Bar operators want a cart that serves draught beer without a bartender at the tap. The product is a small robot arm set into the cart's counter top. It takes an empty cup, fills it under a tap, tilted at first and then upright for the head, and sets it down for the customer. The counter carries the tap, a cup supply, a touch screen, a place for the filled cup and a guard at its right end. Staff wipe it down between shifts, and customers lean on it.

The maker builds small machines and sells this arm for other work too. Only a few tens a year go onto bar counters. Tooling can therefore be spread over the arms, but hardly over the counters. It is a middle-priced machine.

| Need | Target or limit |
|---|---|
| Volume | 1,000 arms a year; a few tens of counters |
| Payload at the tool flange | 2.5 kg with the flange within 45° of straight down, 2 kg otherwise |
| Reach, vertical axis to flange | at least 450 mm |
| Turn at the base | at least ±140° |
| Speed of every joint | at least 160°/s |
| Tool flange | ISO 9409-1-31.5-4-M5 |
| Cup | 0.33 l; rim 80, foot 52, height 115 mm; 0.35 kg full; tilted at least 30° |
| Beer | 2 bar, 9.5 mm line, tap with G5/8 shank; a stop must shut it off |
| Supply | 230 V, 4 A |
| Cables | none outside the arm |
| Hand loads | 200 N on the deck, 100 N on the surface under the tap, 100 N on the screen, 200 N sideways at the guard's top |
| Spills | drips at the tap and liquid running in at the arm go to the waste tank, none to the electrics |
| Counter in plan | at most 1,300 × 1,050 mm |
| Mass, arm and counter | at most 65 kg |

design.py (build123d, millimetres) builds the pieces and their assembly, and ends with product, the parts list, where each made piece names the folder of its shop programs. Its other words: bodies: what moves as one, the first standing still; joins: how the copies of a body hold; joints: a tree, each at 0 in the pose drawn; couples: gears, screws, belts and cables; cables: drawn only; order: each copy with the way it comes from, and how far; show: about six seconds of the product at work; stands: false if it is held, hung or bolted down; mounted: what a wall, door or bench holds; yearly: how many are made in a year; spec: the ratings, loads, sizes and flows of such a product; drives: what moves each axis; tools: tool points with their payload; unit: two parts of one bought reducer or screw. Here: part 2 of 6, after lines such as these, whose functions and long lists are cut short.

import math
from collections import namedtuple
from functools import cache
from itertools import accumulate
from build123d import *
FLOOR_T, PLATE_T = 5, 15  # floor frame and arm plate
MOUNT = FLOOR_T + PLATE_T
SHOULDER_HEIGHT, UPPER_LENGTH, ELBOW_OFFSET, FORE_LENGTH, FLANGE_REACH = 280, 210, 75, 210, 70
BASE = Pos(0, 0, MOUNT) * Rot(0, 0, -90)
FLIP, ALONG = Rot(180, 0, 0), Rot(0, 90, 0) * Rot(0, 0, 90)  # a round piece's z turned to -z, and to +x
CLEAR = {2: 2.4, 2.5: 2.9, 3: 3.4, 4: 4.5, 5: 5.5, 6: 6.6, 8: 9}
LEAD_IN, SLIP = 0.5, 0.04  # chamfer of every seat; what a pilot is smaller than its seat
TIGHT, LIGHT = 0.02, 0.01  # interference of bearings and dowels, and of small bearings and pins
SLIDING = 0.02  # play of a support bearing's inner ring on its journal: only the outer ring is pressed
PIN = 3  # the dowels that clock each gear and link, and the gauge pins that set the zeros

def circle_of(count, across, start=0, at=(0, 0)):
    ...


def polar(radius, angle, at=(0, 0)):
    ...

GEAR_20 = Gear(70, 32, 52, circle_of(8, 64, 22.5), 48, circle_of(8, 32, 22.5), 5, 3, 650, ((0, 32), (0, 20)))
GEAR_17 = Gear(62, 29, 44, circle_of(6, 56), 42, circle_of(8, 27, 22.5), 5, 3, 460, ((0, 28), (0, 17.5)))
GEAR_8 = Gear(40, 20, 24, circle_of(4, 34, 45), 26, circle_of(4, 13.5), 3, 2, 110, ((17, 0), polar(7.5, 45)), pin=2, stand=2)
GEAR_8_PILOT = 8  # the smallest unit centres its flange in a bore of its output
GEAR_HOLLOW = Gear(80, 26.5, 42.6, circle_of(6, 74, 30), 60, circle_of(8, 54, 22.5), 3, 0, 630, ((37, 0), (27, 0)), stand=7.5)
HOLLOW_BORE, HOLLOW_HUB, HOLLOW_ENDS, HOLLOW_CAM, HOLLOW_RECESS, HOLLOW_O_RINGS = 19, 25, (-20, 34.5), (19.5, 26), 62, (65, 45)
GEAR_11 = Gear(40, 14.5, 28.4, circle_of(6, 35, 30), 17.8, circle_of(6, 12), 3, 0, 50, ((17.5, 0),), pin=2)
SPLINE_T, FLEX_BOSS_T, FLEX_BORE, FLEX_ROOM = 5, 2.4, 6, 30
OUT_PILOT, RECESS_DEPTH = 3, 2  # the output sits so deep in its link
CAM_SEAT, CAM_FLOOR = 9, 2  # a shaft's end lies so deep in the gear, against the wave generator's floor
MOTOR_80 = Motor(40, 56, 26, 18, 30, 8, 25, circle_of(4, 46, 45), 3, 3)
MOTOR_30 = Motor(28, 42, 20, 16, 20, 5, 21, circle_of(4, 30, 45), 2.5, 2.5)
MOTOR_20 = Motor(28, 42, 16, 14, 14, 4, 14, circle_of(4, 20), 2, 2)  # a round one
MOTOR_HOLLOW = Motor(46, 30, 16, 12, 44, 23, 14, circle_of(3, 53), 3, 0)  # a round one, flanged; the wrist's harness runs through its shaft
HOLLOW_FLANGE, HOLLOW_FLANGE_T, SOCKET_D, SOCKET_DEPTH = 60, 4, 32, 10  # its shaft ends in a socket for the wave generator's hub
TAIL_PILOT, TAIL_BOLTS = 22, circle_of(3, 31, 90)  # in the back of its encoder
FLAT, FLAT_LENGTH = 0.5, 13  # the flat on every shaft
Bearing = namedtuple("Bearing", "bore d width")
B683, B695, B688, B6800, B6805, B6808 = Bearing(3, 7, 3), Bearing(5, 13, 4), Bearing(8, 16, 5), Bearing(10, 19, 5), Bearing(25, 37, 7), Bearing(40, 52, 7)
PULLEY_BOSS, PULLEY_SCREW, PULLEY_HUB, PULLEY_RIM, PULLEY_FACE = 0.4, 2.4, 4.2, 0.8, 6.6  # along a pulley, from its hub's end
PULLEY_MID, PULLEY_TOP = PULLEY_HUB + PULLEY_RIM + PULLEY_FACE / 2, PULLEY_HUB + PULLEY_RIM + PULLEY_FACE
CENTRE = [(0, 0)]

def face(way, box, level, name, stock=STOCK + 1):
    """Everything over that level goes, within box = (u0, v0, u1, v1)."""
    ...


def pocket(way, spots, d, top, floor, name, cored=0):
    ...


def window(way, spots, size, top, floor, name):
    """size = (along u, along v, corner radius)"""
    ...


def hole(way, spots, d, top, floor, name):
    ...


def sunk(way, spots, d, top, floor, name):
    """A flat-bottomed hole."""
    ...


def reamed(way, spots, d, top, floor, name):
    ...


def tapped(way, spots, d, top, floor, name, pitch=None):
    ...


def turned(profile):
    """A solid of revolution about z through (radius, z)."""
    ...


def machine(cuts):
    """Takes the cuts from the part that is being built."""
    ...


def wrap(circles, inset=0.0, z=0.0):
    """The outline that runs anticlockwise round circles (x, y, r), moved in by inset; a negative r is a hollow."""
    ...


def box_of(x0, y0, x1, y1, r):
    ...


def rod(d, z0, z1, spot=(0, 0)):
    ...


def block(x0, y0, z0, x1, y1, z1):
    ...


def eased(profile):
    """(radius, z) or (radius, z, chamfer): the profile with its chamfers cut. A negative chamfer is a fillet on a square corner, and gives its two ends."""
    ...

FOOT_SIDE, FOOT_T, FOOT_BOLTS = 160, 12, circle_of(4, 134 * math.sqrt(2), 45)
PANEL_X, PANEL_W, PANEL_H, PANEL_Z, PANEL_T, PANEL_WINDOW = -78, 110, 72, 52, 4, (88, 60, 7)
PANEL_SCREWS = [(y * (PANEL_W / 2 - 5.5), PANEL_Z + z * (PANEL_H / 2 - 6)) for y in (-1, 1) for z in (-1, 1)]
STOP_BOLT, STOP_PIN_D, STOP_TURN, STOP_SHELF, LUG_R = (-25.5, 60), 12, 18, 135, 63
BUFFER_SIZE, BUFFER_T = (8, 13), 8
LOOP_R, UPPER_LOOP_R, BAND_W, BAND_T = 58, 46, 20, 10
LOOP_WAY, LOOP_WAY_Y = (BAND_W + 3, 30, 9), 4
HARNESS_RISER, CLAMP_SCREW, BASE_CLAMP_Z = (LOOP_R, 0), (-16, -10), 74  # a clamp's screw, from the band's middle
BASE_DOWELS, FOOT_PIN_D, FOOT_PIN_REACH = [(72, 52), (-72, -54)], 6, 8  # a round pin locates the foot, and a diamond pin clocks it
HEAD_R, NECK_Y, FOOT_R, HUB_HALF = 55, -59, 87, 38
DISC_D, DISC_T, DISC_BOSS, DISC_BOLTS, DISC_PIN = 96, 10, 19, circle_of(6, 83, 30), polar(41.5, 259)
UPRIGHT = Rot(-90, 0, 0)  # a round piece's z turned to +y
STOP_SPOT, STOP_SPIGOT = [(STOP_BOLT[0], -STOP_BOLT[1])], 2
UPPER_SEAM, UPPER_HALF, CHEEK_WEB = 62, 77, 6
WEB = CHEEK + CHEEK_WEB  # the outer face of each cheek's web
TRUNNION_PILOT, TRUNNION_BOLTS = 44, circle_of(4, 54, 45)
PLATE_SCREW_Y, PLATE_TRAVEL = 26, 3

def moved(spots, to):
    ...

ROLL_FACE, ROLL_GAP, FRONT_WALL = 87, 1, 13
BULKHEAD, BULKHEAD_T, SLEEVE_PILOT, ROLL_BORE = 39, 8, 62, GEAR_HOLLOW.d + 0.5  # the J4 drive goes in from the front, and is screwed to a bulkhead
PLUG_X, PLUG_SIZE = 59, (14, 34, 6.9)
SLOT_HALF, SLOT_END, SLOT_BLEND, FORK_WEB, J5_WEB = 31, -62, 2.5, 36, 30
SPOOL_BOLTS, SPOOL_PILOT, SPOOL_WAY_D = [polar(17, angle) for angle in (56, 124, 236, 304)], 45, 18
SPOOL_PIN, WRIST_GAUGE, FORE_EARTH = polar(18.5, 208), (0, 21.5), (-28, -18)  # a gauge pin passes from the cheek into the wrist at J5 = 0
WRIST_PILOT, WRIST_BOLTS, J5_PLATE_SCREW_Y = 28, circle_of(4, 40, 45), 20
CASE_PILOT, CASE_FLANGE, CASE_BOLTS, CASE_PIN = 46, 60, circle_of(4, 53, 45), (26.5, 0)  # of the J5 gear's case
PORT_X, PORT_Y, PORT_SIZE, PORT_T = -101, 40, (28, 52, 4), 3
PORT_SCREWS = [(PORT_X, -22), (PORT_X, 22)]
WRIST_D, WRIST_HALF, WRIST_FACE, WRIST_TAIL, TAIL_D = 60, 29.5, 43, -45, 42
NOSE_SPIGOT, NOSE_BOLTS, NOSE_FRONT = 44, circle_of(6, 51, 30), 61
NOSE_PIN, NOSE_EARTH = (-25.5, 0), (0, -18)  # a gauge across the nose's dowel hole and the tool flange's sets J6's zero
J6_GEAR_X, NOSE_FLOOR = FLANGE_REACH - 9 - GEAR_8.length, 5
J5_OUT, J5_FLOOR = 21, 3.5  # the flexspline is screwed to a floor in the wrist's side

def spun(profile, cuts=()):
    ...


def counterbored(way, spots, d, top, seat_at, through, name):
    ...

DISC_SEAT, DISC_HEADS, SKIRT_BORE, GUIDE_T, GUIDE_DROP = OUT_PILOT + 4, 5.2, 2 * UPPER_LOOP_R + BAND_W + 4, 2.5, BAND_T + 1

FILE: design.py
J1_DISC = [(10, OUT_PILOT, 0.5), (GEAR_20.out / 2, OUT_PILOT), (GEAR_20.out / 2, 0, LEAD_IN), (SKIRT_BORE / 2, 0, -2), (SKIRT_BORE / 2, -GUIDE_DROP, -1.5), (SKIRT_BORE / 2 + GUIDE_T, -GUIDE_DROP, 0.4),
           (SKIRT_BORE / 2 + GUIDE_T, GUIDE_T, 0.5), ((DISC_D - SLIP) / 2, GUIDE_T), ((DISC_D - SLIP) / 2, DISC_T, LEAD_IN), (10, DISC_T, 0.5)]
DISC_CLAMP, DISC_WAY, STOP_COLLAR = (UPPER_LOOP_R + CLAMP_SCREW[0], CLAMP_SCREW[1]), (BAND_W + 3, 21, 4.5), (19, 3)
J1_DISC_CUTS = [*counterbored("+Z", GEAR_20.out_bolts, GEAR_20.out_screw, DISC_T, DISC_SEAT, 0, "output screws"), *counterbored("-Z", DISC_BOLTS, 5, 0, DISC_HEADS, DISC_T + 0.5, "turret screws"),
                reamed("+Z", [GEAR_20.pins[1], DISC_PIN], PIN, DISC_T, -1.5, "dowels"), tapped("+Z", [DISC_CLAMP], 3, DISC_T, -1, "harness clamp"),
                window("+Z", [(UPPER_LOOP_R - 0.5, LOOP_WAY_Y)], DISC_WAY, DISC_T, -2.5, "cable way"), pocket("-Z", [STOP_BOLT], STOP_COLLAR[0] + 1, -GUIDE_DROP, GUIDE_T + 0.5, "room for the stop pin")]


def make_j1_output_disc():
    return spun(J1_DISC, J1_DISC_CUTS)


STOP_PIN_LENGTH = 16
STOP_PIN = [(0, -STOP_PIN_LENGTH), (STOP_PIN_D / 2, -STOP_PIN_LENGTH, 0.5), (STOP_PIN_D / 2, -STOP_COLLAR[1]), (STOP_COLLAR[0] / 2, -STOP_COLLAR[1], 0.5), (STOP_COLLAR[0] / 2, 0, 0.3), (STOP_PIN_D / 2, 0),
            (STOP_PIN_D / 2, STOP_SPIGOT, LEAD_IN), (0, STOP_SPIGOT)]
STOP_PIN_CUTS = [tapped("+Z", CENTRE, 8, STOP_SPIGOT, -STOP_PIN_LENGTH - 2.5, "stop bolt")]


def make_stop_pin():
    return spun(STOP_PIN, STOP_PIN_CUTS)


# An input cap keeps the gear's grease in: a lip seal on a shoulder between its two bearings, and an O-ring of 1 mm cord round its pilot
CAP_T, CAP_TOP, CAP_FOOT, CAP_SEAL_TOP = 4, 12, 0.2 - CHEEK_WEB - RECESS_DEPTH, 2
SHAFT_SEAL, CAP_GROOVE_Z, CAP_GROOVE = Bearing(9, 16, 3), -3, (1.5, 0.8)


def o_ring_groove(pilot, z):
    """The corners of a groove in a pilot of that size, going up."""
    r, root, half = (pilot - SLIP) / 2, pilot / 2 - CAP_GROOVE[1], CAP_GROOVE[0] / 2
    return [(r, z - half), (root, z - half), (root, z + half), (r, z + half)]


def cap_profile(gear):
    low_r, high_r, seal_r, pilot = (B6800.d - LIGHT) / 2, (B688.d - LIGHT) / 2, SHAFT_SEAL.d / 2, (gear.recess - SLIP) / 2
    return [(low_r, CAP_FOOT, 0.3), (pilot, CAP_FOOT, LEAD_IN), *o_ring_groove(gear.recess, CAP_GROOVE_Z), (pilot, 0), (gear.d / 2, 0, 0.5), (gear.d / 2, CAP_T, 0.5), (12, CAP_T, 1.5), (12, CAP_TOP, 0.5),
            (high_r, CAP_TOP, 0.3), (high_r, CAP_TOP - B688.width), (6.5, CAP_TOP - B688.width), (6.5, CAP_SEAL_TOP), (seal_r, CAP_SEAL_TOP), (seal_r, CAP_FOOT + B6800.width, LEAD_IN), (low_r, CAP_FOOT + B6800.width)]


def cap_cuts(gear):
    return [hole("+Z", gear.bolts, CLEAR[3], CAP_T, -0.5, "gear screws"), reamed("+Z", gear.pins[:1], PIN, CAP_T, -1.5, "dowel")]


def make_j2_input_cap():
    return spun(cap_profile(GEAR_20), cap_cuts(GEAR_20))


def make_j3_input_cap():
    return spun(cap_profile(GEAR_17), cap_cuts(GEAR_17))


# The shaft goes in from the gear's side and gets thinner step by step, so that no bearing is pressed over the seal's track and the flat passes the lip freely.
# The track is hardened and ground, and has a lead-in of 17 degrees.
SHAFT_TIP, SHAFT_TOP, SHAFT_R, COLLAR_R = -CHEEK_WEB - CAM_SEAT, CAP_TOP + PULLEY_TOP, B688.bore / 2, 6.25
LOW_JOURNAL, HIGH_JOURNAL, TRACK_R = (B6800.bore + LIGHT / 2) / 2, (B688.bore + LIGHT / 2) / 2, SHAFT_SEAL.bore / 2
TRACK = (CAP_FOOT + B6800.width, CAP_SEAL_TOP + 2, CAP_SEAL_TOP + 3.6)
INPUT_GROUND = [(LOW_JOURNAL, CAP_FOOT), (LOW_JOURNAL, TRACK[0]), (TRACK_R, TRACK[0] + 0.8), (TRACK_R, TRACK[1]), (HIGH_JOURNAL, TRACK[2]), (HIGH_JOURNAL, CAP_TOP - 0.4), (SHAFT_R - 0.01, CAP_TOP), (SHAFT_R - 0.01, SHAFT_TOP - 0.4)]


def input_shaft_profile(stock=0.0):
    return [(0, SHAFT_TIP), (SHAFT_R - 0.01, SHAFT_TIP, 0.3), (SHAFT_R - 0.01, CAP_FOOT - 1), (COLLAR_R, CAP_FOOT - 1), (COLLAR_R, CAP_FOOT), *[(r + stock, z) for r, z in INPUT_GROUND], (SHAFT_R - 0.4, SHAFT_TOP), (0, SHAFT_TOP)]


INPUT_SHAFT_CUTS = [tapped("-Z", CENTRE, 3, SHAFT_TIP, SHAFT_TIP + 7, "wave generator's screw"),
                    face("+Y", (-5, SHAFT_TIP - 1, 5, CAP_FOOT - 1.1), SHAFT_R - FLAT, "flat for the wave generator", 0.6),
                    face("+Y", (-5, CAP_TOP + 0.5, 5, SHAFT_TOP + 1), SHAFT_R - FLAT, "flat for the set screw", 0.6)]


def make_input_shaft():
    return spun(input_shaft_profile(), INPUT_SHAFT_CUTS)


END_FLOAT = 0.3


def trunnion_profile(flange, thick, pilot, reach, bearing, bore):
    """A hollow stub axle: the harness runs through it, over round mouths. It slides in its bearing and its step stands back: at J2 and J3 the gear alone locates the joint, and at J5 a shim fills the gap."""
    step, journal = min(pilot - 1, bearing.bore + 3) / 2, (bearing.bore - SLIDING) / 2
    return [(bore / 2, -thick, -thick), (flange / 2, -thick, 0.5), (flange / 2, 0, 0.3), ((pilot - SLIP) / 2, 0), ((pilot - SLIP) / 2, reach - 0.8), (step, reach - END_FLOAT), (journal, reach - END_FLOAT),
            (journal, reach + bearing.width, LEAD_IN), (bore / 2, reach + bearing.width, 1 - thick)]


TRUNNION_T, WRIST_TRUNNION_T = 4, 3
TRUNNION = trunnion_profile(62, TRUNNION_T, TRUNNION_PILOT, WEB - HUB_HALF, B6808, 32)
TRUNNION_CUTS = [hole("-Z", TRUNNION_BOLTS, CLEAR[3], -TRUNNION_T, 0.5, "screws")]
WRIST_TRUNNION = trunnion_profile(48, WRIST_TRUNNION_T, WRIST_PILOT, FORK_WEB - WRIST_HALF, B6805, 19)
WRIST_TRUNNION_CUTS = [hole("-Z", WRIST_BOLTS, CLEAR[3], -WRIST_TRUNNION_T, 0.5, "screws"), hole("-Z", [WRIST_GAUGE], CLEAR[3], -WRIST_TRUNNION_T, 0.5, "way for the gauge pin")]


@cache
def make_trunnion():
    return spun(TRUNNION, TRUNNION_CUTS)


def make_wrist_trunnion():
    return spun(WRIST_TRUNNION, WRIST_TRUNNION_CUTS)


# The roll sleeve joins the J4 motor to its gear, whose screws clamp its flange to the elbow's bulkhead; z = 0 lies on J3's plane.
J4_GEAR_Z = BULKHEAD + 5
J4_OUT, SLEEVE_FLOOR = J4_GEAR_Z + GEAR_HOLLOW.length, J4_GEAR_Z + HOLLOW_ENDS[0] + SOCKET_DEPTH - MOTOR_HOLLOW.reach
ROLL_SLEEVE = [(MOTOR_HOLLOW.pilot / 2, SLEEVE_FLOOR, LEAD_IN), ((SLEEVE_PILOT - SLIP) / 2, SLEEVE_FLOOR, 1), ((SLEEVE_PILOT - SLIP) / 2, BULKHEAD), (GEAR_HOLLOW.d / 2, BULKHEAD, LEAD_IN), (GEAR_HOLLOW.d / 2, J4_GEAR_Z, 0.3),
               ((HOLLOW_RECESS - SLIP) / 2, J4_GEAR_Z), ((HOLLOW_RECESS - SLIP) / 2, J4_GEAR_Z + 1.5, 0.3), (SLEEVE_PILOT / 2 - 4, J4_GEAR_Z + 1.5, 0.3), (SLEEVE_PILOT / 2 - 4, SLEEVE_FLOOR + 10), (MOTOR_HOLLOW.pilot / 2, SLEEVE_FLOOR + 10, 0.3)]
ROLL_SLEEVE_CUTS = [hole("+Z", GEAR_HOLLOW.bolts, CLEAR[3], J4_GEAR_Z, BULKHEAD - 0.5, "gear screws"), reamed("+Z", GEAR_HOLLOW.pins[:1], PIN - TIGHT, J4_GEAR_Z, BULKHEAD - 1.5, "dowel"),
                    tapped("-Z", [(-x, -y) for x, y in MOTOR_HOLLOW.bolts], 3, SLEEVE_FLOOR, SLEEVE_FLOOR + 7, "motor screws")]


def make_roll_sleeve():
    return spun(ROLL_SLEEVE, ROLL_SLEEVE_CUTS)


# The roll shaft carries a pipe that reaches back through gear and motor, and keeps the harness off the fast shaft. A lip seal in it runs on the wave generator's
# front hub, so that no grease gets into the gap round the pipe. Its rim closes the elbow's bore.
HUB_SEAL, HUB_SEAL_Z = Bearing(HOLLOW_HUB, 32, 4), J4_OUT + 1.5
SPOOL_FOOT, SPOOL_TOP, SPOOL_SEAT, SPOOL_R = J4_OUT - OUT_PILOT, ROLL_FACE + ROLL_GAP + 1.5, J4_OUT + 6, GEAR_HOLLOW.out / 2 + 2.5
MOTOR_BACK, HUB_ROOM = SLEEVE_FLOOR - MOTOR_HOLLOW.case - MOTOR_HOLLOW.brake - MOTOR_HOLLOW.encoder, J4_GEAR_Z + HOLLOW_ENDS[1] + 1
PIPE_D, PIPE_WALL, PIPE_ENDS, THROAT = 18, 1, (MOTOR_BACK - 3, SPOOL_TOP - 1.5), 15.6
ROLL_SHAFT = [(GEAR_HOLLOW.recess / 2, J4_OUT), (GEAR_HOLLOW.out / 2, J4_OUT), (GEAR_HOLLOW.out / 2, SPOOL_FOOT, LEAD_IN), (SPOOL_R, SPOOL_FOOT, 0.5), (SPOOL_R, ROLL_FACE - 3), (ROLL_BORE / 2 - 0.5, ROLL_FACE - 3, 0.5),
              (ROLL_BORE / 2 - 0.5, SPOOL_TOP - 1.8, 0.3), ((SPOOL_PILOT - SLIDING) / 2, SPOOL_TOP - 1.8), ((SPOOL_PILOT - SLIDING) / 2, SPOOL_TOP, 0.3), (THROAT / 2, SPOOL_TOP, -0.6), (THROAT / 2, PIPE_ENDS[1]),
              ((PIPE_D + SLIDING) / 2, PIPE_ENDS[1]), ((PIPE_D + SLIDING) / 2, HUB_ROOM, 0.3), (HOLLOW_HUB / 2 + 1, HUB_ROOM), (HOLLOW_HUB / 2 + 1, HUB_SEAL_Z + HUB_SEAL.width), (HUB_SEAL.d / 2, HUB_SEAL_Z + HUB_SEAL.width),
              (HUB_SEAL.d / 2, HUB_SEAL_Z, LEAD_IN), (GEAR_HOLLOW.recess / 2, HUB_SEAL_Z)]
ROLL_SHAFT_CUTS = [*counterbored("+Z", GEAR_HOLLOW.out_bolts, 3, SPOOL_TOP, SPOOL_SEAT, J4_OUT - 0.5, "output screws"), tapped("+Z", SPOOL_BOLTS, 4, SPOOL_TOP, SPOOL_TOP - 9, "forearm screws"),
                   reamed("+Z", [SPOOL_PIN], PIN, SPOOL_TOP, SPOOL_TOP - 5, "dowel of the forearm"), reamed("-Z", GEAR_HOLLOW.pins[1:], PIN, J4_OUT, J4_OUT + 6, "dowel of the output")]


def make_roll_shaft():
    return spun(ROLL_SHAFT, ROLL_SHAFT_CUTS)


def make_cable_pipe():
    return spun([(PIPE_D / 2 - PIPE_WALL, PIPE_ENDS[0]), (PIPE_D / 2, PIPE_ENDS[0]), (PIPE_D / 2, PIPE_ENDS[1]), (PIPE_D / 2 - PIPE_WALL, PIPE_ENDS[1])])


# The pipe's tail turns in a bush that stands still on the motor's back. Its bell mouth is narrower than the pipe, so the harness never meets the turning edge.
MOUTH_R, BUSH_FLANGE, BUSH_FLANGE_T = 4, 38, 3
MOUTH_Z = PIPE_ENDS[0] - 1.5 - MOUTH_R
PIPE_BUSH = [(THROAT / 2, MOUTH_Z, -MOUTH_R), (12.5, MOUTH_Z, 0.4), (12.5, MOTOR_BACK - BUSH_FLANGE_T), (BUSH_FLANGE / 2, MOTOR_BACK - BUSH_FLANGE_T, 0.4), (BUSH_FLANGE / 2, MOTOR_BACK, 0.4), ((TAIL_PILOT - SLIP) / 2, MOTOR_BACK),
             ((TAIL_PILOT - SLIP) / 2, MOTOR_BACK + 2.5, 0.3), (PIPE_D / 2 + 0.1, MOTOR_BACK + 2.5, 0.8), (PIPE_D / 2 + 0.1, PIPE_ENDS[0] - 0.5), (THROAT / 2, PIPE_ENDS[0] - 0.5, 0.3)]
PIPE_BUSH_CUTS = [hole("+Z", [(-x, -y) for x, y in TAIL_BOLTS], CLEAR[2.5], MOTOR_BACK, MOTOR_BACK - BUSH_FLANGE_T - 0.5, "screws")]


def make_pipe_bush():
    return spun(PIPE_BUSH, PIPE_BUSH_CUTS)


# J5's gear is built into the fork; z is the forearm's. The case holds the circular spline, and is the journal of the wrist's second bearing, whose seals keep the grease in.
# The input shaft runs in a bearing on each side of the wave generator: one in the cap, close under the belt, and one in the ring that clamps the flexspline to the wrist.
SPLINE_TOP = J5_OUT + GEAR_11.length

SPLINE_SEAT, CASE_TOP, J5_CAP_D, J5_GROOVE_Z = SPLINE_TOP - SPLINE_T, FORK_WEB + 3.5, GEAR_11.d + 2, SPLINE_TOP + 1.8
J5_CASE = [(FLEX_ROOM / 2, WRIST_HALF - B6808.width, 0.3), ((B6808.bore - SLIDING) / 2, WRIST_HALF - B6808.width, LEAD_IN), ((B6808.bore - SLIDING) / 2, WRIST_HALF), (B6808.bore / 2 + 1.5, WRIST_HALF),
           ((CASE_PILOT - SLIP) / 2, WRIST_HALF + 0.8), ((CASE_PILOT - SLIP) / 2, FORK_WEB), (CASE_FLANGE / 2, FORK_WEB, 0.3), (CASE_FLANGE / 2, CASE_TOP, 0.5), (J5_CAP_D / 2, CASE_TOP, LEAD_IN), (J5_CAP_D / 2, SPLINE_TOP - 0.3),
           ((GEAR_11.d + SLIDING) / 2, SPLINE_TOP - 0.3, 0.3), ((GEAR_11.d + SLIDING) / 2, SPLINE_SEAT), (FLEX_ROOM / 2, SPLINE_SEAT)]
J5_CASE_CUTS = [hole("+Z", CASE_BOLTS, CLEAR[3], CASE_TOP, FORK_WEB - 0.5, "flange screws"), reamed("+Z", [CASE_PIN], PIN, CASE_TOP, FORK_WEB - 1.5, "dowel of the fork"),
                tapped("+Z", GEAR_11.bolts, 2.5, SPLINE_SEAT, SPLINE_SEAT - 6, "spline screws"), reamed("+Z", GEAR_11.pins, GEAR_11.pin, SPLINE_SEAT, SPLINE_SEAT - 5, "dowel of the spline")]


def make_j5_gear_case():
    return spun(J5_CASE, J5_CASE_CUTS)


J5_SEAL, J5_BEARING_Z = Bearing(7, 14, 2), SPLINE_TOP + 2.5
J5_BEARING_TOP = J5_BEARING_Z + B695.width
J5_CAP = [(J5_SEAL.d / 2, SPLINE_TOP, 0.3), ((J5_CAP_D - SLIP) / 2, SPLINE_TOP, LEAD_IN), *o_ring_groove(J5_CAP_D, J5_GROOVE_Z), ((J5_CAP_D - SLIP) / 2, CASE_TOP, 0.3), (9.5, CASE_TOP, 1), (9.5, J5_BEARING_TOP + 0.8, 0.3),
          (5.5, J5_BEARING_TOP + 0.8), (5.5, J5_BEARING_TOP), ((B695.d - LIGHT) / 2, J5_BEARING_TOP), ((B695.d - LIGHT) / 2, SPLINE_TOP + J5_SEAL.width, 0.2), (J5_SEAL.d / 2, SPLINE_TOP + J5_SEAL.width)]
J5_CAP_CUTS = [hole("+Z", GEAR_11.bolts, CLEAR[2.5], CASE_TOP, SPLINE_TOP - 0.5, "spline screws")]


def make_j5_input_cap():
    return spun(J5_CAP, J5_CAP_CUTS)


RING_FOOT, RING_TOP = J5_OUT + FLEX_BOSS_T, J5_OUT + 8
J5_RING = [(0, J5_OUT - 2.5), ((FLEX_BORE - SLIDING) / 2, J5_OUT - 2.5, 0.3), ((FLEX_BORE - SLIDING) / 2, RING_FOOT), (GEAR_11.out / 2, RING_FOOT, -0.5), (GEAR_11.out / 2, RING_TOP, 0.3), ((B683.d + LIGHT) / 2, RING_TOP, 0.3),
           ((B683.d + LIGHT) / 2, RING_TOP - B683.width - 0.1), (2.5, RING_TOP - B683.width - 0.1), (2.5, RING_TOP - B683.width - 0.6), (0, RING_TOP - B683.width - 0.6)]
J5_RING_CUTS = [tapped("+Z", GEAR_11.out_bolts, 3, RING_TOP, RING_FOOT - 1, "output screws")]


def make_j5_clamp_ring():
    return spun(J5_RING, J5_RING_CUTS)


# As at J2 and J3, the seal's track is hardened and ground, and is wider than all that passes through the lip
J5_PULLEY_Z, J5_CAM = J5_BEARING_TOP + 1.3 - PULLEY_HUB, (RING_TOP + 0.5, SPLINE_TOP - 0.5)
J5_TIP, J5_SHAFT_TOP, J5_SHAFT_R, J5_JOURNAL = RING_TOP - B683.width, J5_PULLEY_Z + PULLEY_TOP, MOTOR_30.shaft / 2, (B695.bore + LIGHT / 2) / 2
J5_GROUND = ([((B683.bore + LIGHT / 2) / 2, J5_TIP + 0.2), ((B683.bore + LIGHT / 2) / 2, RING_TOP)], [(J5_SHAFT_R + LIGHT / 2, J5_CAM[0] + 0.3), (J5_SHAFT_R + LIGHT / 2, J5_CAM[1])],
             [(J5_SEAL.bore / 2, J5_CAM[1]), (J5_SEAL.bore / 2, J5_BEARING_Z - 1), (J5_SEAL.bore / 2 - 0.3, J5_BEARING_Z)],
             [(J5_JOURNAL, J5_BEARING_Z), (J5_JOURNAL, J5_BEARING_TOP - 0.4), (J5_SHAFT_R - 0.01, J5_BEARING_TOP), (J5_SHAFT_R - 0.01, J5_SHAFT_TOP - 0.3)])


def j5_shaft_profile(stock=0.0):
    tip, cam, track, journal = ([(r + stock, z) for r, z in ground] for ground in J5_GROUND)
    return [(0, J5_TIP), (B683.bore / 2 - 0.2, J5_TIP), *tip, (2, RING_TOP), (2, J5_CAM[0]), (J5_SHAFT_R - 0.3, J5_CAM[0]), *cam, *track, *journal, (J5_SHAFT_R - 0.3, J5_SHAFT_TOP), (0, J5_SHAFT_TOP)]


J5_SHAFT_CUTS = [face("+Y", (-4, J5_CAM[0] - 1, 4, J5_CAM[1] - 0.5), J5_SHAFT_R - FLAT, "flat for the wave generator", 0.7),
                 face("+Y", (-4, J5_BEARING_TOP + 2, 4, J5_SHAFT_TOP + 1), J5_SHAFT_R - FLAT, "flat for the set screw", 0.7)]


def make_j5_input_shaft():
    return spun(j5_shaft_profile(), J5_SHAFT_CUTS)


# The black nose holds the J6 motor and gear; z is the wrist's x.
NOSE_BACK = J6_GEAR_X - NOSE_FLOOR
NOSE = [(MOTOR_20.pilot / 2, NOSE_BACK, 0.3), ((NOSE_SPIGOT - SLIP) / 2, NOSE_BACK, LEAD_IN), ((NOSE_SPIGOT - SLIP) / 2, WRIST_FACE), (WRIST_D / 2, WRIST_FACE, 0.5), (WRIST_D / 2, NOSE_FRONT - 1, 0.8),
        ((GEAR_8.d + SLIP) / 2, NOSE_FRONT - 1, LEAD_IN), ((GEAR_8.d + SLIP) / 2, J6_GEAR_X), (MOTOR_20.pilot / 2, J6_GEAR_X, 0.3)]
NOSE_SEAT = WRIST_FACE + 13
NOSE_CUTS = [*counterbored("+Z", NOSE_BOLTS, 3, NOSE_FRONT - 1, NOSE_SEAT, WRIST_FACE - 0.3, "nose screws"), sunk("+Z", MOTOR_20.bolts, 4.2, J6_GEAR_X, J6_GEAR_X - 2.2, "motor screws, heads"),
             hole("-Z", MOTOR_20.bolts, CLEAR[2], NOSE_BACK, J6_GEAR_X - 2, "motor screws"), hole("-Z", GEAR_8.bolts, CLEAR[2.5], NOSE_BACK, J6_GEAR_X + 0.3, "gear screws"),
             reamed("+Z", [NOSE_PIN], PIN, NOSE_FRONT - 1, WRIST_FACE - 1.5, "dowel of the wrist"), reamed("-Z", GEAR_8.pins[:1], GEAR_8.pin, NOSE_BACK, J6_GEAR_X + 1.5, "dowel of the gear"),
             tapped("-Z", [NOSE_EARTH], 3, NOSE_BACK, J6_GEAR_X + 1, "earth screw")]


def make_wrist_nose():
    return spun(NOSE, NOSE_CUTS)


# ISO 9409-1-31.5-4-M5: 40 h8 outside, 20 H7 recess, 5 H7 dowel hole
TOOL_D, TOOL_RECESS, TOOL_BOLTS, TOOL_DOWEL, TOOL_DOWEL_DEPTH = 40, 20, circle_of(4, 31.5, 45), [(0, 31.5 / 2)], 6.5
J6_OUT = J6_GEAR_X + GEAR_8.length
TOOL_FLANGE = [(0, J6_OUT - OUT_PILOT), ((GEAR_8_PILOT - SLIP) / 2, J6_OUT - OUT_PILOT, 0.3), ((GEAR_8_PILOT - SLIP) / 2, J6_OUT), (TOOL_D / 2, J6_OUT, 0.5), (TOOL_D / 2, FLANGE_REACH, 0.5),
               (TOOL_RECESS / 2, FLANGE_REACH, LEAD_IN), (TOOL_RECESS / 2, J6_OUT + 3), (0, J6_OUT + 3)]
TOOL_FLANGE_CUTS = [hole("+Z", GEAR_8.out_bolts, CLEAR[3], J6_OUT + 3, J6_OUT - 0.3, "output screws"), tapped("+Z", TOOL_BOLTS, 5, FLANGE_REACH, NOSE_FRONT - 1.6, "tool screws"), reamed("+Z", TOOL_DOWEL, 5, FLANGE_REACH, FLANGE_REACH - TOOL_DOWEL_DEPTH, "dowel hole"),
                    reamed("+Z", GEAR_8.pins[1:], GEAR_8.pin, J6_OUT + 3, J6_OUT - 1.5, "dowel of the output")]


def make_tool_flange():
    return spun(TOOL_FLANGE, TOOL_FLANGE_CUTS)


# ---------------------------------------------------------------- flat pieces of the arm
MOTOR_PLATE_T = 3


def plate(outline, thick, cuts=()):
    with BuildPart() as piece:
        extrude(outline, thick)
        machine(cuts)
    return piece.part


def motor_plate_outline(motor, width, screw_y, screw):
    """It leads the motor's heat into the casting, and its slots let the motor slide to tension its belt"""
    with BuildSketch() as outline:
        RectangleRounded(width, 2 * screw_y + 2 * screw + 2, 4)
        Circle(motor.pilot / 2 + 0.15, mode=Mode.SUBTRACT)
        with Locations(*motor.bolts):
            Circle(CLEAR[motor.screw] / 2, mode=Mode.SUBTRACT)
        with Locations((0, -screw_y), (0, screw_y)):
            SlotCenterToCenter(PLATE_TRAVEL, CLEAR[screw], mode=Mode.SUBTRACT)
    return outline.sketch


def belt_plate_outline():
    return motor_plate_outline(MOTOR_80, 41, PLATE_SCREW_Y, 4)


def wrist_plate_outline():
    return motor_plate_outline(MOTOR_30, 32, J5_PLATE_SCREW_Y, 3)


@cache
def make_motor_plate():
    return plate(belt_plate_outline(), MOTOR_PLATE_T)


def make_j5_motor_plate():
    return plate(wrist_plate_outline(), MOTOR_PLATE_T)


# The connector plate's x runs against the base's y, and its y is height. Power and signals have a socket each; the battery box sits on its raised top
MAIN_SOCKET, MAIN_THREAD, SIGNAL_SOCKET, USER_SOCKET = (21, -7), 40, (-33, 5), (-14, -18)
AIR_INLETS = [(x, y) for x in (-29, -39) for y in (-23, -13)]
BOARD_POSTS, EARTH_STUD = [(x, 21) for x in (-22, 22)], (-13, 5)
BATTERY_AT, BATTERY_SIZE, BATTERY_LEAD, BATTERY_EAR = (0, 38), (72, 38, 21), (0, 25), 2.5
BATTERY_SCREWS, PANEL_TOP = moved([(-41, 4), (41, 4)], BATTERY_AT), BATTERY_AT[1] + BATTERY_SIZE[1] / 2 + 1
GASKET_T, GASKET_SET = 1, 0.8  # free, and squeezed
CONNECTOR_PLATE_CUTS = [tapped("+Z", [SIGNAL_SOCKET, USER_SOCKET], 12, PANEL_T, -2, "signal and user sockets", 1), tapped("+Z", AIR_INLETS, 5, PANEL_T, -1.6, "air inlets"),
                        tapped("+Z", BOARD_POSTS + BATTERY_SCREWS, 3, PANEL_T, -1, "board spacers and battery box"), tapped("+Z", [EARTH_STUD], 4, PANEL_T, -1.5, "earth stud")]


def panel_outline(top, *opening):
    with BuildSketch() as outline:
        with Locations((0, -PANEL_H / 2)):
            RectangleRounded(PANEL_W, PANEL_H / 2 + top, 5, align=(Align.CENTER, Align.MIN))
        with Locations(*[(y, z - PANEL_Z) for y, z in PANEL_SCREWS]):
            Circle(CLEAR[4] / 2, mode=Mode.SUBTRACT)
        add(opening, mode=Mode.SUBTRACT)
    return outline.sketch


def connector_plate_outline():
    """The battery's lead goes in under its box."""
    return panel_outline(PANEL_TOP, *[Pos(*spot) * Face(Wire.make_circle(d / 2)) for spot, d in ((BATTERY_LEAD, 8), (MAIN_SOCKET, MAIN_THREAD + 0.4))])


def gasket_outline():
    wide, high, corner = PANEL_WINDOW
    return panel_outline(PANEL_H / 2, Face(wrap(box_of(-wide / 2, -high / 2, wide / 2, high / 2, corner))))


def make_plate_gasket():
    return plate(gasket_outline(), GASKET_T)


def make_connector_plate():
    return plate(connector_plate_outline(), PANEL_T, CONNECTOR_PLATE_CUTS)


AIR_PORTS = [(x * 7, y * 14) for x in (-1, 1) for y in (-1, 1)]
PORT_PLATE_CUTS = [tapped("+Z", CENTRE, 12, PORT_T, -2, "user connector", 1), tapped("+Z", AIR_PORTS, 5, PORT_T, -1.6, "air ports")]


def port_plate_outline():
    with BuildSketch() as outline:
        RectangleRounded(PORT_SIZE[0] - 0.6, PORT_SIZE[1] - 0.6, PORT_SIZE[2])
        with Locations(*[(0, z) for _, z in PORT_SCREWS]):
            Circle(CLEAR[2.5] / 2, mode=Mode.SUBTRACT)
    return outline.sketch


def make_port_plate():
    return plate(port_plate_outline(), PORT_T, PORT_PLATE_CUTS)


OVAL_T = 1


def oval_outline():
    with BuildSketch() as outline:
        RectangleRounded(PLUG_SIZE[0] - 0.8, PLUG_SIZE[1] - 0.8, PLUG_SIZE[2] - 0.4)
    return outline.sketch


def make_oval_plate():
    return plate(oval_outline(), OVAL_T)


def buffer_outline():
    """A hard rubber facing for the stop horn, renewed after a crash"""
    with BuildSketch() as outline:
        RectangleRounded(*BUFFER_SIZE, 1)
    return outline.sketch


def make_stop_buffer():
    return plate(buffer_outline(), BUFFER_T)


BOARD_SIZE, BOARD_T, BOARD_STAND = (58, 50), 1.6, 45  # the encoders' backup board
BOARD_HOLES = [(x, 19) for x, _ in BOARD_POSTS]
*BOARD_OUT, BOARD_IN = [(-12, 19.5 - 6.2 * k) for k in range(7)]  # its sockets: to each encoder, and from the controller
BOARD_CELL = (12, 6)  # and from the battery


def make_backup_board():
    with BuildPart() as board:
        with BuildSketch():
            Rectangle(*BOARD_SIZE)
            with Locations(*BOARD_HOLES):
                Circle(1.6, mode=Mode.SUBTRACT)
        extrude(amount=BOARD_T)
    return board.part


# ---------------------------------------------------------------- cup fork (x along J6 from the flange, y up)
CUP_X, CUP_RIM_Y, CUP_H, CUP_TOP_R, CUP_FOOT_R, CUP_RIM_R = 100, 12, 115, 37.5, 26, 40
FORK_T, FORK_HUB_D, FORK_HUB, FORK_R, FORK_TIP, FORK_SEAT, FORK_ROOT, FORK_BLEND = 11, 44, 20, 45, 16, 12, 20, 4


def cup_radius(below_rim):
    return CUP_TOP_R - (CUP_TOP_R - CUP_FOOT_R) * below_rim / CUP_H


def make_cup_fork():
    with BuildPart() as fork:
        add(ALONG * turned(eased([(0, -2.5), (TOOL_RECESS / 2 - 0.15, -2.5, LEAD_IN), (TOOL_RECESS / 2 - 0.15, 0), (FORK_HUB_D / 2, 0), (FORK_HUB_D / 2, FORK_HUB, 1.5), (0, FORK_HUB)])))
        with BuildSketch(Plane.XZ) as blade:
            with BuildLine():
                Line((FORK_HUB - 4, FORK_ROOT), (FORK_HUB + 8, FORK_ROOT))
                neck = polar(FORK_R, 125, (CUP_X, 0))
                Spline((FORK_HUB + 8, FORK_ROOT), neck, tangents=((1, 0), polar(1, 35)))
                tip = (CUP_X + FORK_TIP, math.sqrt(FORK_R**2 - FORK_TIP**2))
                RadiusArc(neck, tip, FORK_R)
                Polyline(tip, (tip[0], 0), (FORK_HUB - 4, 0), (FORK_HUB - 4, FORK_ROOT))
            make_face()
            mirror(about=Plane.XZ)
        extrude(blade.sketch, FORK_T / 2, both=True)
        with BuildSketch() as blend:
            with Locations((FORK_HUB, 0)):
                Rectangle(2 * FORK_BLEND, FORK_T + 2 * FORK_BLEND)
            with Locations(*[(FORK_HUB + FORK_BLEND, side * (FORK_T / 2 + FORK_BLEND)) for side in (-1, 1)]):
                Circle(FORK_BLEND, mode=Mode.SUBTRACT)
        extrude(blend.sketch, FORK_ROOT - 2, both=True)
        add(Pos(CUP_X, CUP_RIM_Y) * UPRIGHT * turned([(0, -30), (cup_radius(30), -30), (cup_radius(0), 0), (0, 0)]), mode=Mode.SUBTRACT)
        machine([sunk("+X", TOOL_BOLTS, 9.4, FORK_HUB + FORK_BLEND, FORK_SEAT, "screw heads"), sunk("+X", TOOL_BOLTS, CLEAR[5], FORK_SEAT, -1, "screws"), sunk("-X", TOOL_DOWEL, 5.3, 0, 3.8, "dowel")])
    return fork.part


# ---------------------------------------------------------------- deck: three flat facets that meet in one corner
APEX, SHEET_T, CARRIER_T = (-139, -112, MOUNT + 160), 1.5, 2
LEFT, RIGHT, TOP = (0.21, -0.06), (0.03, 0.25), (0, -0.05)  # each facet's slope along x and y


def level(slope, x, y):
    return APEX[2] + slope[0] * (x - APEX[0]) + slope[1] * (y - APEX[1])


def facet(slope, below=0.0):
    """The facet's plane, with its origin over J1."""
    return Plane((0, 0, level(slope, 0, 0)), x_dir=(1, 0, slope[0]), z_dir=(-slope[0], -slope[1], 1)).offset(-below)


def crease(a, b, x=None, y=None):
    """The point at that x or y on the line where two facets meet."""
    rate = -(a[0] - b[0]) / (a[1] - b[1])
    return (x, APEX[1] + rate * (x - APEX[0])) if y is None else (APEX[0] + (y - APEX[1]) / rate, y)


GUARD_X, GUARD_Y, DECK_FRONT = 300, -450, -640
HIP_END, CAP_LEFT, CAP_RIGHT = crease(LEFT, RIGHT, x=-745), crease(LEFT, TOP, y=133), crease(RIGHT, TOP, x=127)
LEFT_EDGE = [CAP_LEFT, (-790, 290), HIP_END]
RIGHT_EDGE = [HIP_END, (-440, DECK_FRONT), (GUARD_X, DECK_FRONT), (GUARD_X, GUARD_Y), CAP_RIGHT]
REAR_EDGE = [CAP_RIGHT, (166, 40), (142, 102), (-40, 153), CAP_LEFT]
DECK_EDGE, WELL_EDGE = LEFT_EDGE[:-1] + RIGHT_EDGE[:-1] + REAR_EDGE[:-1], [APEX[:2], *REAR_EDGE]
COLUMN_X, COLUMN_SIDE, COLUMN_WALL, COLUMN_R, COLUMN_TOP, COLUMN_CAP = -610, 100, 2, 4, MOUNT + 401, 20
COLUMN_FACE = COLUMN_X + COLUMN_SIDE / 2
DECK_HOLE, CAP_SPLIT = 93, 8
PLATFORM_AT, PLATFORM_SIZE, PLATFORM_TOP, PLATFORM_TURN = (-47, -457), (113, 90), MOUNT + 139, -8
SCREEN_AT, SCREEN_SIZE, SCREEN_TILT, SCREEN_TURN = (-425, -538, MOUNT + 128), (134, 140, 9), 26, -7


def onto(slope, spots):
    """Plan points in the facet's own x and y."""
    return [tuple(facet(slope).to_local_coords(Vector(x, y, level(slope, x, y))))[:2] for x, y in spots]


def facet_outline(slope, edge, holes=(), round_holes=(), inset=0.4):
    with BuildSketch() as outline:
        Polygon(*onto(slope, edge), align=None)
        offset(amount=-inset, kind=Kind.INTERSECTION)
        for corners in holes:
            Polygon(*onto(slope, corners), align=None, mode=Mode.SUBTRACT)
        for spot, r in round_holes:
            with Locations(*onto(slope, [spot])):
                Circle(r, mode=Mode.SUBTRACT)
    return outline.sketch


def square(x, y, half_x, half_y=None):
    half_y = half_y or half_x
    return [(x - half_x, y - half_y), (x + half_x, y - half_y), (x + half_x, y + half_y), (x - half_x, y + half_y)]


def left_panel_outline():
    return facet_outline(LEFT, [APEX[:2], *LEFT_EDGE], [square(COLUMN_X, 0, COLUMN_SIDE / 2 + 1.5)], [(TRAY_AT, DRAIN_GROMMET / 2)])


def right_panel_outline():
    """The screen's screws are driven from below, through the hole under its stand"""
    stand = facet(RIGHT).intersect(Axis(SCREEN))
    return facet_outline(RIGHT, [APEX[:2], *RIGHT_EDGE], round_holes=[(PLATFORM_AT, 12), ((stand.X, stand.Y), STAND_HOLE / 2)])


def carrier_outline():
    """The arm is lowered through it"""
    opening = [(x + dx, y + dy) for x, y, turn in ((-95, -95, 0), (95, -95, 1), (95, 106, 2), (-95, 106, 3)) for dx, dy in (polar(18, 90 + 90 * turn), polar(18, 90 * turn))]
    return facet_outline(TOP, WELL_EDGE, [opening], inset=1)


def cap_outline(side):
    with BuildSketch() as outline:
        add(facet_outline(TOP, WELL_EDGE, round_holes=[((0, 0), DECK_HOLE)]))
        with Locations((0, CAP_SPLIT - side * 200 + side * 0.2)):
            Rectangle(600, 400, mode=Mode.SUBTRACT)
    return outline.sketch


def make_deck_left():
    return plate(left_panel_outline(), SHEET_T)


def make_deck_right():
    return plate(right_panel_outline(), SHEET_T)


def make_cap_carrier():
    return plate(carrier_outline(), CARRIER_T)


def make_deck_cap_front():
    return plate(cap_outline(-1), SHEET_T)


def make_deck_cap_rear():
    return plate(cap_outline(1), SHEET_T)


def inside_edge(inset, edge=DECK_EDGE):
    """The deck's edge moved in: all round, or by a list with one size for the side that follows each corner."""
    insets, out = inset if isinstance(inset, list) else [inset] * len(edge), []
    for k, (before, here, after) in enumerate(zip(edge[-1:] + edge[:-1], edge, edge[1:] + edge[:1])):
        a, b = ((Vector(q) - Vector(p)).normalized() for p, q in ((before, here), (here, after)))
        shift = (b * insets[k - 1] - a * insets[k]) / a.cross(b).Z if insets[k - 1] != insets[k] else Vector(-(a + b).Y, (a + b).X) * (insets[k] / (1 + a.dot(b)))
        out.append((here[0] + shift.X, here[1] + shift.Y))
    return out


SKIRT_INSET, SKIRT_R, SKIRT_GAP = 3, 2, 1.6  # the skirts carry the deck
CABLE_WAY, GROMMET_HOLE = (-512, 58), 16  # the cables of the cup sensor and the dropper go in here
HATCHES = {("rear", 2): (116, 82), ("left", 0): (78, 66)}  # the ways to the arm's plug and battery, and to the I/O module
HATCH_WINDOW, HATCH_SIZE, HATCH_SCREWS, CLINCH_HOLE = (122, 84), (136, 120), [(x * 55, y * 52) for x in (-1, 1) for y in (-1, 1)], 5.4
TERMINAL_SIZE, TERMINAL_SCREWS = (70, 44, 30), [(x, 0) for x in (-42, 42)]
# The well wall carries the big panels' inner edges. What runs in round the turret falls on the well's floor, which slopes 1 in 40 to a hose tail in its front left corner.
# The arm's two cables and the counter's earth stud go through the walls, high over that floor
WELL_SHIFT, WELL_GAP, WELL_LOW, WELL_SLOPE = 0.3, 4.6, FLOOR_T + 5, (0.02, 0.015)
CONTROLLER_CABLE, SIGNAL_CABLE, GLAND_THREAD, SIGNAL_THREAD, DRAIN_HOLE, DRAIN_BORE = 13, 6, 25, 12, 14, 10
PANEL_LEVEL = MOUNT + PANEL_Z - FLOOR_T
WELL_DRAIN, WELL_GLAND, SIGNAL_GLAND, COUNTER_STUD = (10, WELL_LOW - FLOOR_T + DRAIN_BORE / 2 - 0.5), (30, PANEL_LEVEL + MAIN_SOCKET[1]), (238, PANEL_LEVEL + SIGNAL_SOCKET[1]), (34, 55)
ROUND_HOLES = {("well", 1): [(WELL_DRAIN, DRAIN_HOLE), (WELL_GLAND, GLAND_THREAD + 0.4), (SIGNAL_GLAND, SIGNAL_THREAD + 0.4)], ("rear", 2): [(COUNTER_STUD, 4)]}
SKIRTS = {"left": (0, 3), "right": (3, 6), "rear": (6, 10), "well": (5, 7)}


def skirt_line(which):
    """The middle of a skirt's sheet in plan."""
    first, last = SKIRTS[which]
    edge, gap = (inside_edge(-WELL_SHIFT, WELL_EDGE), WELL_GAP) if which == "well" else (inside_edge(SKIRT_INSET), SKIRT_GAP)
    corners = [Vector(p) for p in (edge * 2)[first : last + 1]]
    corners[0] += (corners[1] - corners[0]).normalized() * gap
    corners[-1] += (corners[-2] - corners[-1]).normalized() * gap
    return corners


def skirt_top(which, spot, way):
    """How high a skirt's square-cut edge stands there: it touches the deck's underside."""
    roofs = [(TOP, SHEET_T + CARRIER_T)] if which == "rear" else [(LEFT, SHEET_T), (RIGHT, SHEET_T)]
    faces = [spot + Vector(-way.Y, way.X) * side * SHEET_T / 2 for side in (-1, 1)]
    return min(level(slope, p.X, p.Y) - below * math.hypot(1, *slope) for slope, below in roofs for p in faces) - FLOOR_T


def skirt_legs(which):
    """Each flat leg: its start, its way, its length, its height at both ends, and the turn that follows."""
    corners = skirt_line(which)
    ways = [(b - a).normalized() for a, b in zip(corners, corners[1:])]
    turns = [0, *(math.atan2(a.cross(b).Z, a.dot(b)) for a, b in zip(ways, ways[1:])), 0]
    back = [(SKIRT_R + SHEET_T / 2) * math.tan(abs(turn) / 2) for turn in turns]
    ends = [(corners[k] + way * back[k], corners[k + 1] - way * back[k + 1], way, turns[k + 1]) for k, way in enumerate(ways)]
    return [(a, way, (b - a).length, skirt_top(which, a, way), skirt_top(which, b, way), math.degrees(turn)) for a, b, way, turn in ends]


def skirt_bend_height(legs, k):
    return min(legs[k][4], legs[k + 1][3]) - 0.5


def leg_plane(start, way):
    """Upright, with its x along that way and its z to the right of it."""
    return Plane(start + Vector(0, 0, FLOOR_T), x_dir=way, z_dir=(way.Y, -way.X, 0))


def skirt_holes(which, k):
    """The openings in one leg, measured from its start."""
    if (which, k) == ("right", 1):
        return [Pos(CABLE_WAY[0] - skirt_legs(which)[k][0].Y, CABLE_WAY[1] - FLOOR_T) * Face(Wire.make_circle(GROMMET_HOLE / 2))]
    holes = [Pos(*spot) * Face(Wire.make_circle(d / 2)) for spot, d in ROUND_HOLES.get((which, k), [])]
    if (which, k) in HATCHES:
        middle, (half_x, half_y) = HATCHES[which, k], (size / 2 for size in HATCH_WINDOW)
        holes += [Pos(*middle) * Face(wrap(box_of(-half_x, -half_y, half_x, half_y, 10))), *[Pos(*spot) * Face(Wire.make_circle(CLINCH_HOLE / 2)) for spot in moved(HATCH_SCREWS, middle)]]
    return holes


def skirt(which):
    legs = skirt_legs(which)
    with BuildPart() as strip:
        for k, (start, way, length, first, last, turn) in enumerate(legs):
            side = leg_plane(start, way)
            with BuildSketch(side):
                Polygon((0, 0), (length, 0), (length, last), (0, first), align=None)
                for opening in skirt_holes(which, k):
                    add(opening, mode=Mode.SUBTRACT)
            extrude(amount=SHEET_T / 2, both=True)
            if turn:
                end = side.shift_origin(side.origin + way * length)
                with BuildSketch(Plane(end.origin, x_dir=end.z_dir, z_dir=-way)):
                    Rectangle(SHEET_T, skirt_bend_height(legs, k), align=(Align.CENTER, Align.MIN))
                revolve(axis=Axis(end.origin - end.z_dir * (SKIRT_R + SHEET_T / 2), (0, 0, 1)), revolution_arc=turn)
    return strip.part


def make_skirt_left():
    return skirt("left")


def make_skirt_right():
    return skirt("right")


def make_skirt_rear():
    return skirt("rear")


def make_well_wall():
    return skirt("well")


def hatch_outline(*more_screws):
    with BuildSketch() as outline:
        RectangleRounded(*HATCH_SIZE, 6)
        with Locations(*HATCH_SCREWS, *more_screws):
            Circle(CLEAR[4] / 2, mode=Mode.SUBTRACT)
    return outline.sketch


def make_service_hatch():
    return plate(hatch_outline(), SHEET_T)


def make_module_hatch():
    """The I/O module is screwed to its back, and comes out with it."""
    return plate(hatch_outline(*TERMINAL_SCREWS), SHEET_T)


# The hip rib carries the seam between the two big panels, and five more are stitched under their fields. A rib stands on a foot at its start, and
# at its end on a second foot or on the hip rib; cables pass under the arches
Rib = namedtuple("Rib", "start end depth feet")
RIB_X, RIB_GAP, RIB_DEPTH, RIB_FOOT = [-370 + 150 * k for k in range(4)], 1.3, 30, 25
HIP_WAY, RIB_FRONT, RIB_REAR = (Vector(HIP_END) - Vector(APEX[:2])).normalized(), DECK_FRONT + SKIRT_INSET + RIB_GAP, 185


def front_rib(x, beyond, feet=2):
    return Rib(Vector(x, RIB_FRONT), Vector(crease(RIGHT, beyond, x=x)) - Vector(0, RIB_GAP), RIB_DEPTH, feet)


RIBS = {"Hip rib": Rib(Vector(APEX[:2]) + HIP_WAY * RIB_GAP, Vector(HIP_END) - HIP_WAY * 10, 48, 2),
        "Left rib": Rib(Vector(RIB_X[0], RIB_REAR), Vector(crease(RIGHT, LEFT, x=RIB_X[0])) + Vector(0, RIB_GAP), RIB_DEPTH, 1),
        "Screen rib": front_rib(RIB_X[0], LEFT, 1), "Middle rib": front_rib(RIB_X[1], LEFT), "Platform rib": front_rib(RIB_X[2], TOP), "Right rib": front_rib(RIB_X[3], TOP)}


def rib_outline(name):
    start, end, depth, feet = RIBS[name]
    way, length = (end - start).normalized(), (end - start).length
    top = lambda u, less=0: (u, skirt_top("left", start + way * u, way) - less)
    far_end = [top(length - RIB_FOOT, depth), (length - RIB_FOOT, 0), (length, 0)] if feet == 2 else [top(length, depth)]
    with BuildSketch() as outline:
        Polygon((0, 0), (RIB_FOOT, 0), top(RIB_FOOT, depth), *far_end, top(length), top(0), align=None)
    return outline.sketch


def make_hip_rib():
    return plate(rib_outline("Hip rib"), SHEET_T)


def make_left_rib():
    return plate(rib_outline("Left rib"), SHEET_T)


def make_screen_rib():
    return plate(rib_outline("Screen rib"), SHEET_T)


def make_middle_rib():
    return plate(rib_outline("Middle rib"), SHEET_T)


def make_platform_rib():
    return plate(rib_outline("Platform rib"), SHEET_T)


def make_right_rib():
    return plate(rib_outline("Right rib"), SHEET_T)


ARM_PLATE_SIZE, ARM_PLATE_BOLTS = (216, 176, 12), [(x, y) for x in (-94, 94) for y in (-48, -16, 16, 48)]
COLUMN_SCREWS, VALVE_AT, FOOT_PLATE_T = square(COLUMN_X, 0, 34), (COLUMN_X - 8, 0), 8
PYTHON_D = 38  # the cooled beer line comes up under the valve
COLUMN_FOOT = FLOOR_T + FOOT_PLATE_T
FLOOR_WINDOWS = [[(-750, 245), (-745, 85), (-150, 85), (-150, 105)], [(-738, -95), (-712, -440), (-430, -605), (-260, -605), (-260, -95)], [(-210, -605), (268, -605), (268, -460), (105, -165), (-210, -165)],
                 [(-525, -50), (-385, -50), (-385, 40), (-525, 40)], [(-280, -50), (-150, -50), (-150, 40), (-280, 40)]]
CART_BOLTS = [(-765, 30), (-690, -474), (-235, -620), (283, -620), (125, 60), (-235, -70)]
ARM_CART_BOLTS = square(0, 0, 30, 72)  # from below, through the cart's cross members into the arm plate
BAY_VENT = 30  # the base's bay is open to the cart through the arm plate and this hole, so nothing stands in it
FLOOR_SINKS, SINK = [*COLUMN_SCREWS, *ARM_PLATE_BOLTS], 11.2  # ISO 10642 M5


def floor_outline():
    """The plate that is bolted onto the cart"""
    with BuildSketch() as outline:
        Polygon(*inside_edge(-1), align=None)
        for corners in FLOOR_WINDOWS:
            with BuildSketch(mode=Mode.SUBTRACT) as opening:
                Polygon(*corners, align=None)
                fillet(opening.vertices(), 6)
        for spots, d in ((CART_BOLTS + ARM_CART_BOLTS, CLEAR[8]), (FLOOR_SINKS, CLEAR[5]), ([VALVE_AT], PYTHON_D + 6), (CENTRE, BAY_VENT)):
            with Locations(*spots):
                Circle(d / 2, mode=Mode.SUBTRACT)
    return outline.sketch


def make_floor_frame():
    with BuildPart() as frame:
        extrude(floor_outline(), FLOOR_T)
        add([Pos(*spot) * turned([(0, 0), (SINK / 2, 0), (0, SINK / 2)]) for spot in FLOOR_SINKS], mode=Mode.SUBTRACT)
    return frame.part


def in_world(spots):
    return [tuple((BASE * Pos(*spot)).position)[:2] for spot in spots]

ARM_PLATE_CUTS = [tapped("+Z", in_world(FOOT_BOLTS) + ARM_CART_BOLTS, 8, PLATE_T, -2.5, "foot bolts and cart bolts"), reamed("+Z", in_world(BASE_DOWELS), FOOT_PIN_D - TIGHT, PLATE_T, -1, "dowels"), tapped("-Z", ARM_PLATE_BOLTS, 5, 0, 9, "floor screws, blind")]


def arm_plate_outline():
    with BuildSketch() as outline:
        RectangleRounded(*ARM_PLATE_SIZE)
        Circle(55, mode=Mode.SUBTRACT)
    return outline.sketch


def make_arm_plate():
    return plate(arm_plate_outline(), PLATE_T, ARM_PLATE_CUTS)


WELL_FLOOR = Plane((0, 0, WELL_LOW - WELL_SLOPE[0] * APEX[0] - WELL_SLOPE[1] * APEX[1]), x_dir=(1, 0, WELL_SLOPE[0]), z_dir=(-WELL_SLOPE[0], -WELL_SLOPE[1], 1)).offset(-SHEET_T).location
SEAM_GAP = 0.15


def well_floor_outline():
    """It is welded tight all round, to the walls and to the arm plate, which stands out of it"""
    wall, skirt_face = (SHEET_T / 2 + SEAM_GAP + inset for inset in (-WELL_SHIFT, SKIRT_INSET))
    long, wide, corner = ARM_PLATE_SIZE
    with BuildSketch() as outline:
        Polygon(*inside_edge([wall, *[skirt_face] * 4, wall], WELL_EDGE), align=None)
        fillet(outline.vertices(), SKIRT_R)
        RectangleRounded(long + 2 * SEAM_GAP, wide + 2 * SEAM_GAP, corner + SEAM_GAP, mode=Mode.SUBTRACT)
    return outline.sketch


def make_well_floor():
    return plate(well_floor_outline(), SHEET_T)


# ---------------------------------------------------------------- tap column, tray and platform
TAP_Z, TAP_THREAD, TAP_HOLE = MOUNT + 351, 22.9, 23.5  # G5/8 shank
TRAY_SIZE, TRAY_TOP, TRAY_T = (158, 166, 25), MOUNT + 136, 1
TRAY_AT, DRAIN_GROMMET = (COLUMN_FACE + TRAY_SIZE[0] / 2, 0), 24  # a drain in the tray's middle leads to the cart's waste tank
BRACKET_SIZE, BRACKET_T, BRACKET_TOP = (120, 60, 34), 4, TRAY_TOP - TRAY_SIZE[2]
BRACKET_SCREWS = [(y, BRACKET_TOP - 17) for y in (-20, 20)]
COLUMN_WAY = COLUMN_FOOT + 30
CAP_SPIGOT, CAP_EDGE, CAP_PLUG, CAP_WALL = 12, 1, COLUMN_SIDE - 2 * COLUMN_WALL - 0.6, 7
CAP_SCREWS = [(x, -CAP_SPIGOT / 2) for x in (-25, 25)]  # in the column's back
COLUMN_CUTS = [hole("+X", [(0, TAP_Z)], TAP_HOLE, COLUMN_SIDE / 2, COLUMN_SIDE / 2 - 3, "tap shank"), hole("+X", BRACKET_SCREWS, CLEAR[4], COLUMN_SIDE / 2, COLUMN_SIDE / 2 - 3, "bracket screws"),
               hole("+X", [(0, COLUMN_WAY)], GROMMET_HOLE, COLUMN_SIDE / 2, COLUMN_SIDE / 2 - 3, "cable way"), hole("+Y", moved(CAP_SCREWS, (0, COLUMN_TOP)), CLEAR[4], COLUMN_SIDE / 2, COLUMN_SIDE / 2 - 3, "cap screws")]


def make_column():
    with BuildPart() as column:
        with BuildSketch(Plane.XY.offset(COLUMN_FOOT)):
            RectangleRounded(COLUMN_SIDE, COLUMN_SIDE, COLUMN_R)
            RectangleRounded(COLUMN_SIDE - 2 * COLUMN_WALL, COLUMN_SIDE - 2 * COLUMN_WALL, COLUMN_R - COLUMN_WALL, mode=Mode.SUBTRACT)
        extrude(amount=COLUMN_TOP - COLUMN_FOOT)
        machine(COLUMN_CUTS)
    return column.part


BACKING_T, BACKING_WIDTH, BACKING_FOOT, BACKING_TOP = 5, 84, BRACKET_TOP - BRACKET_SIZE[2], TAP_Z + 30
BACKING_CUTS = [tapped("+Z", BRACKET_SCREWS, 4, BACKING_T, -1.5, "bracket screws")]


def backing_outline():
    """It hangs on the tap's shank inside the column: it spreads the tap's load over the thin wall, and has the tray bracket's threads"""
    with BuildSketch() as outline:
        with Locations((0, BACKING_FOOT)):
            RectangleRounded(BACKING_WIDTH, BACKING_TOP - BACKING_FOOT, 6, align=(Align.CENTER, Align.MIN))
        with Locations((0, (TRAY_TOP + TAP_Z - 30) / 2)):
            RectangleRounded(BACKING_WIDTH - 24, TAP_Z - TRAY_TOP - 50, 10, mode=Mode.SUBTRACT)
        with Locations((0, TAP_Z)):
            Circle(TAP_HOLE / 2, mode=Mode.SUBTRACT)
    return outline.sketch


def make_column_backing():
    return plate(backing_outline(), BACKING_T, BACKING_CUTS)


FOOT_PLATE_CUTS = [tapped("+Z", moved(COLUMN_SCREWS, (-COLUMN_X, 0)), 5, FOOT_PLATE_T, -1.6, "floor screws")]


def column_foot_outline():
    with BuildSketch() as outline:
        RectangleRounded(COLUMN_SIDE, COLUMN_SIDE, COLUMN_R)
        with Locations(*moved([VALVE_AT], (-COLUMN_X, 0))):
            Circle(PYTHON_D / 2 + 2, mode=Mode.SUBTRACT)
    return outline.sketch


def make_column_foot():
    return plate(column_foot_outline(), FOOT_PLATE_T, FOOT_PLATE_CUTS)


COLUMN_CAP_CUTS = [window("-Z", CENTRE, (CAP_PLUG - 2 * CAP_WALL, CAP_PLUG - 2 * CAP_WALL, 9), -CAP_SPIGOT, COLUMN_CAP - 4, "hollow"),
                   tapped("+Y", CAP_SCREWS, 4, CAP_PLUG / 2, CAP_PLUG / 2 - CAP_WALL - 1.5, "screws")]


def make_column_cap():
    with BuildPart() as cap:
        with BuildSketch():
            RectangleRounded(COLUMN_SIDE, COLUMN_SIDE, COLUMN_R)
        extrude(amount=COLUMN_CAP)
        chamfer(cap.edges().group_by(Axis.Z)[-1], CAP_EDGE)
        with BuildSketch():
            RectangleRounded(CAP_PLUG, CAP_PLUG, COLUMN_R)
        extrude(amount=-CAP_SPIGOT)
        machine(COLUMN_CAP_CUTS)
    return cap.part


CORNER_GAP = 0.15


def flange(half, width, wall_width, height, t):
    """A side bent up at x = half, with an inner radius of one thickness."""
    with BuildSketch(Plane.XZ) as bend:
        with Locations((half - 2 * t, 2 * t)):
            Circle(2 * t)
            Circle(t, mode=Mode.SUBTRACT)
            Rectangle(2 * t, 2 * t, align=(Align.MIN, Align.MAX), mode=Mode.INTERSECT)
    return [Pos(0, -width / 2) * Solid.extrude(bend.sketch.face(), (0, width, 0)), block(half - t, -wall_width / 2, 2 * t, half, wall_width / 2, height)]


def pan(size, t):
    """Adds a floor with four sides bent up; its corners are welded tight, but drawn with their gap"""
    (x, y, height), close = size, 2 * (t + CORNER_GAP)
    add(block(2 * t - x / 2, 2 * t - y / 2, 0, x / 2 - 2 * t, y / 2 - 2 * t, t))
    for turn, (long, wide) in enumerate(((x, y), (y, x)) * 2):
        add([Rot(0, 0, 90 * turn) * side for side in flange(long / 2, wide - 4 * t, wide - close, height, t)])


def make_drip_tray():
    with BuildPart() as tray:
        pan(TRAY_SIZE, TRAY_T)
        add(rod(DRAIN_HOLE, -1, 2), mode=Mode.SUBTRACT)
    return tray.part
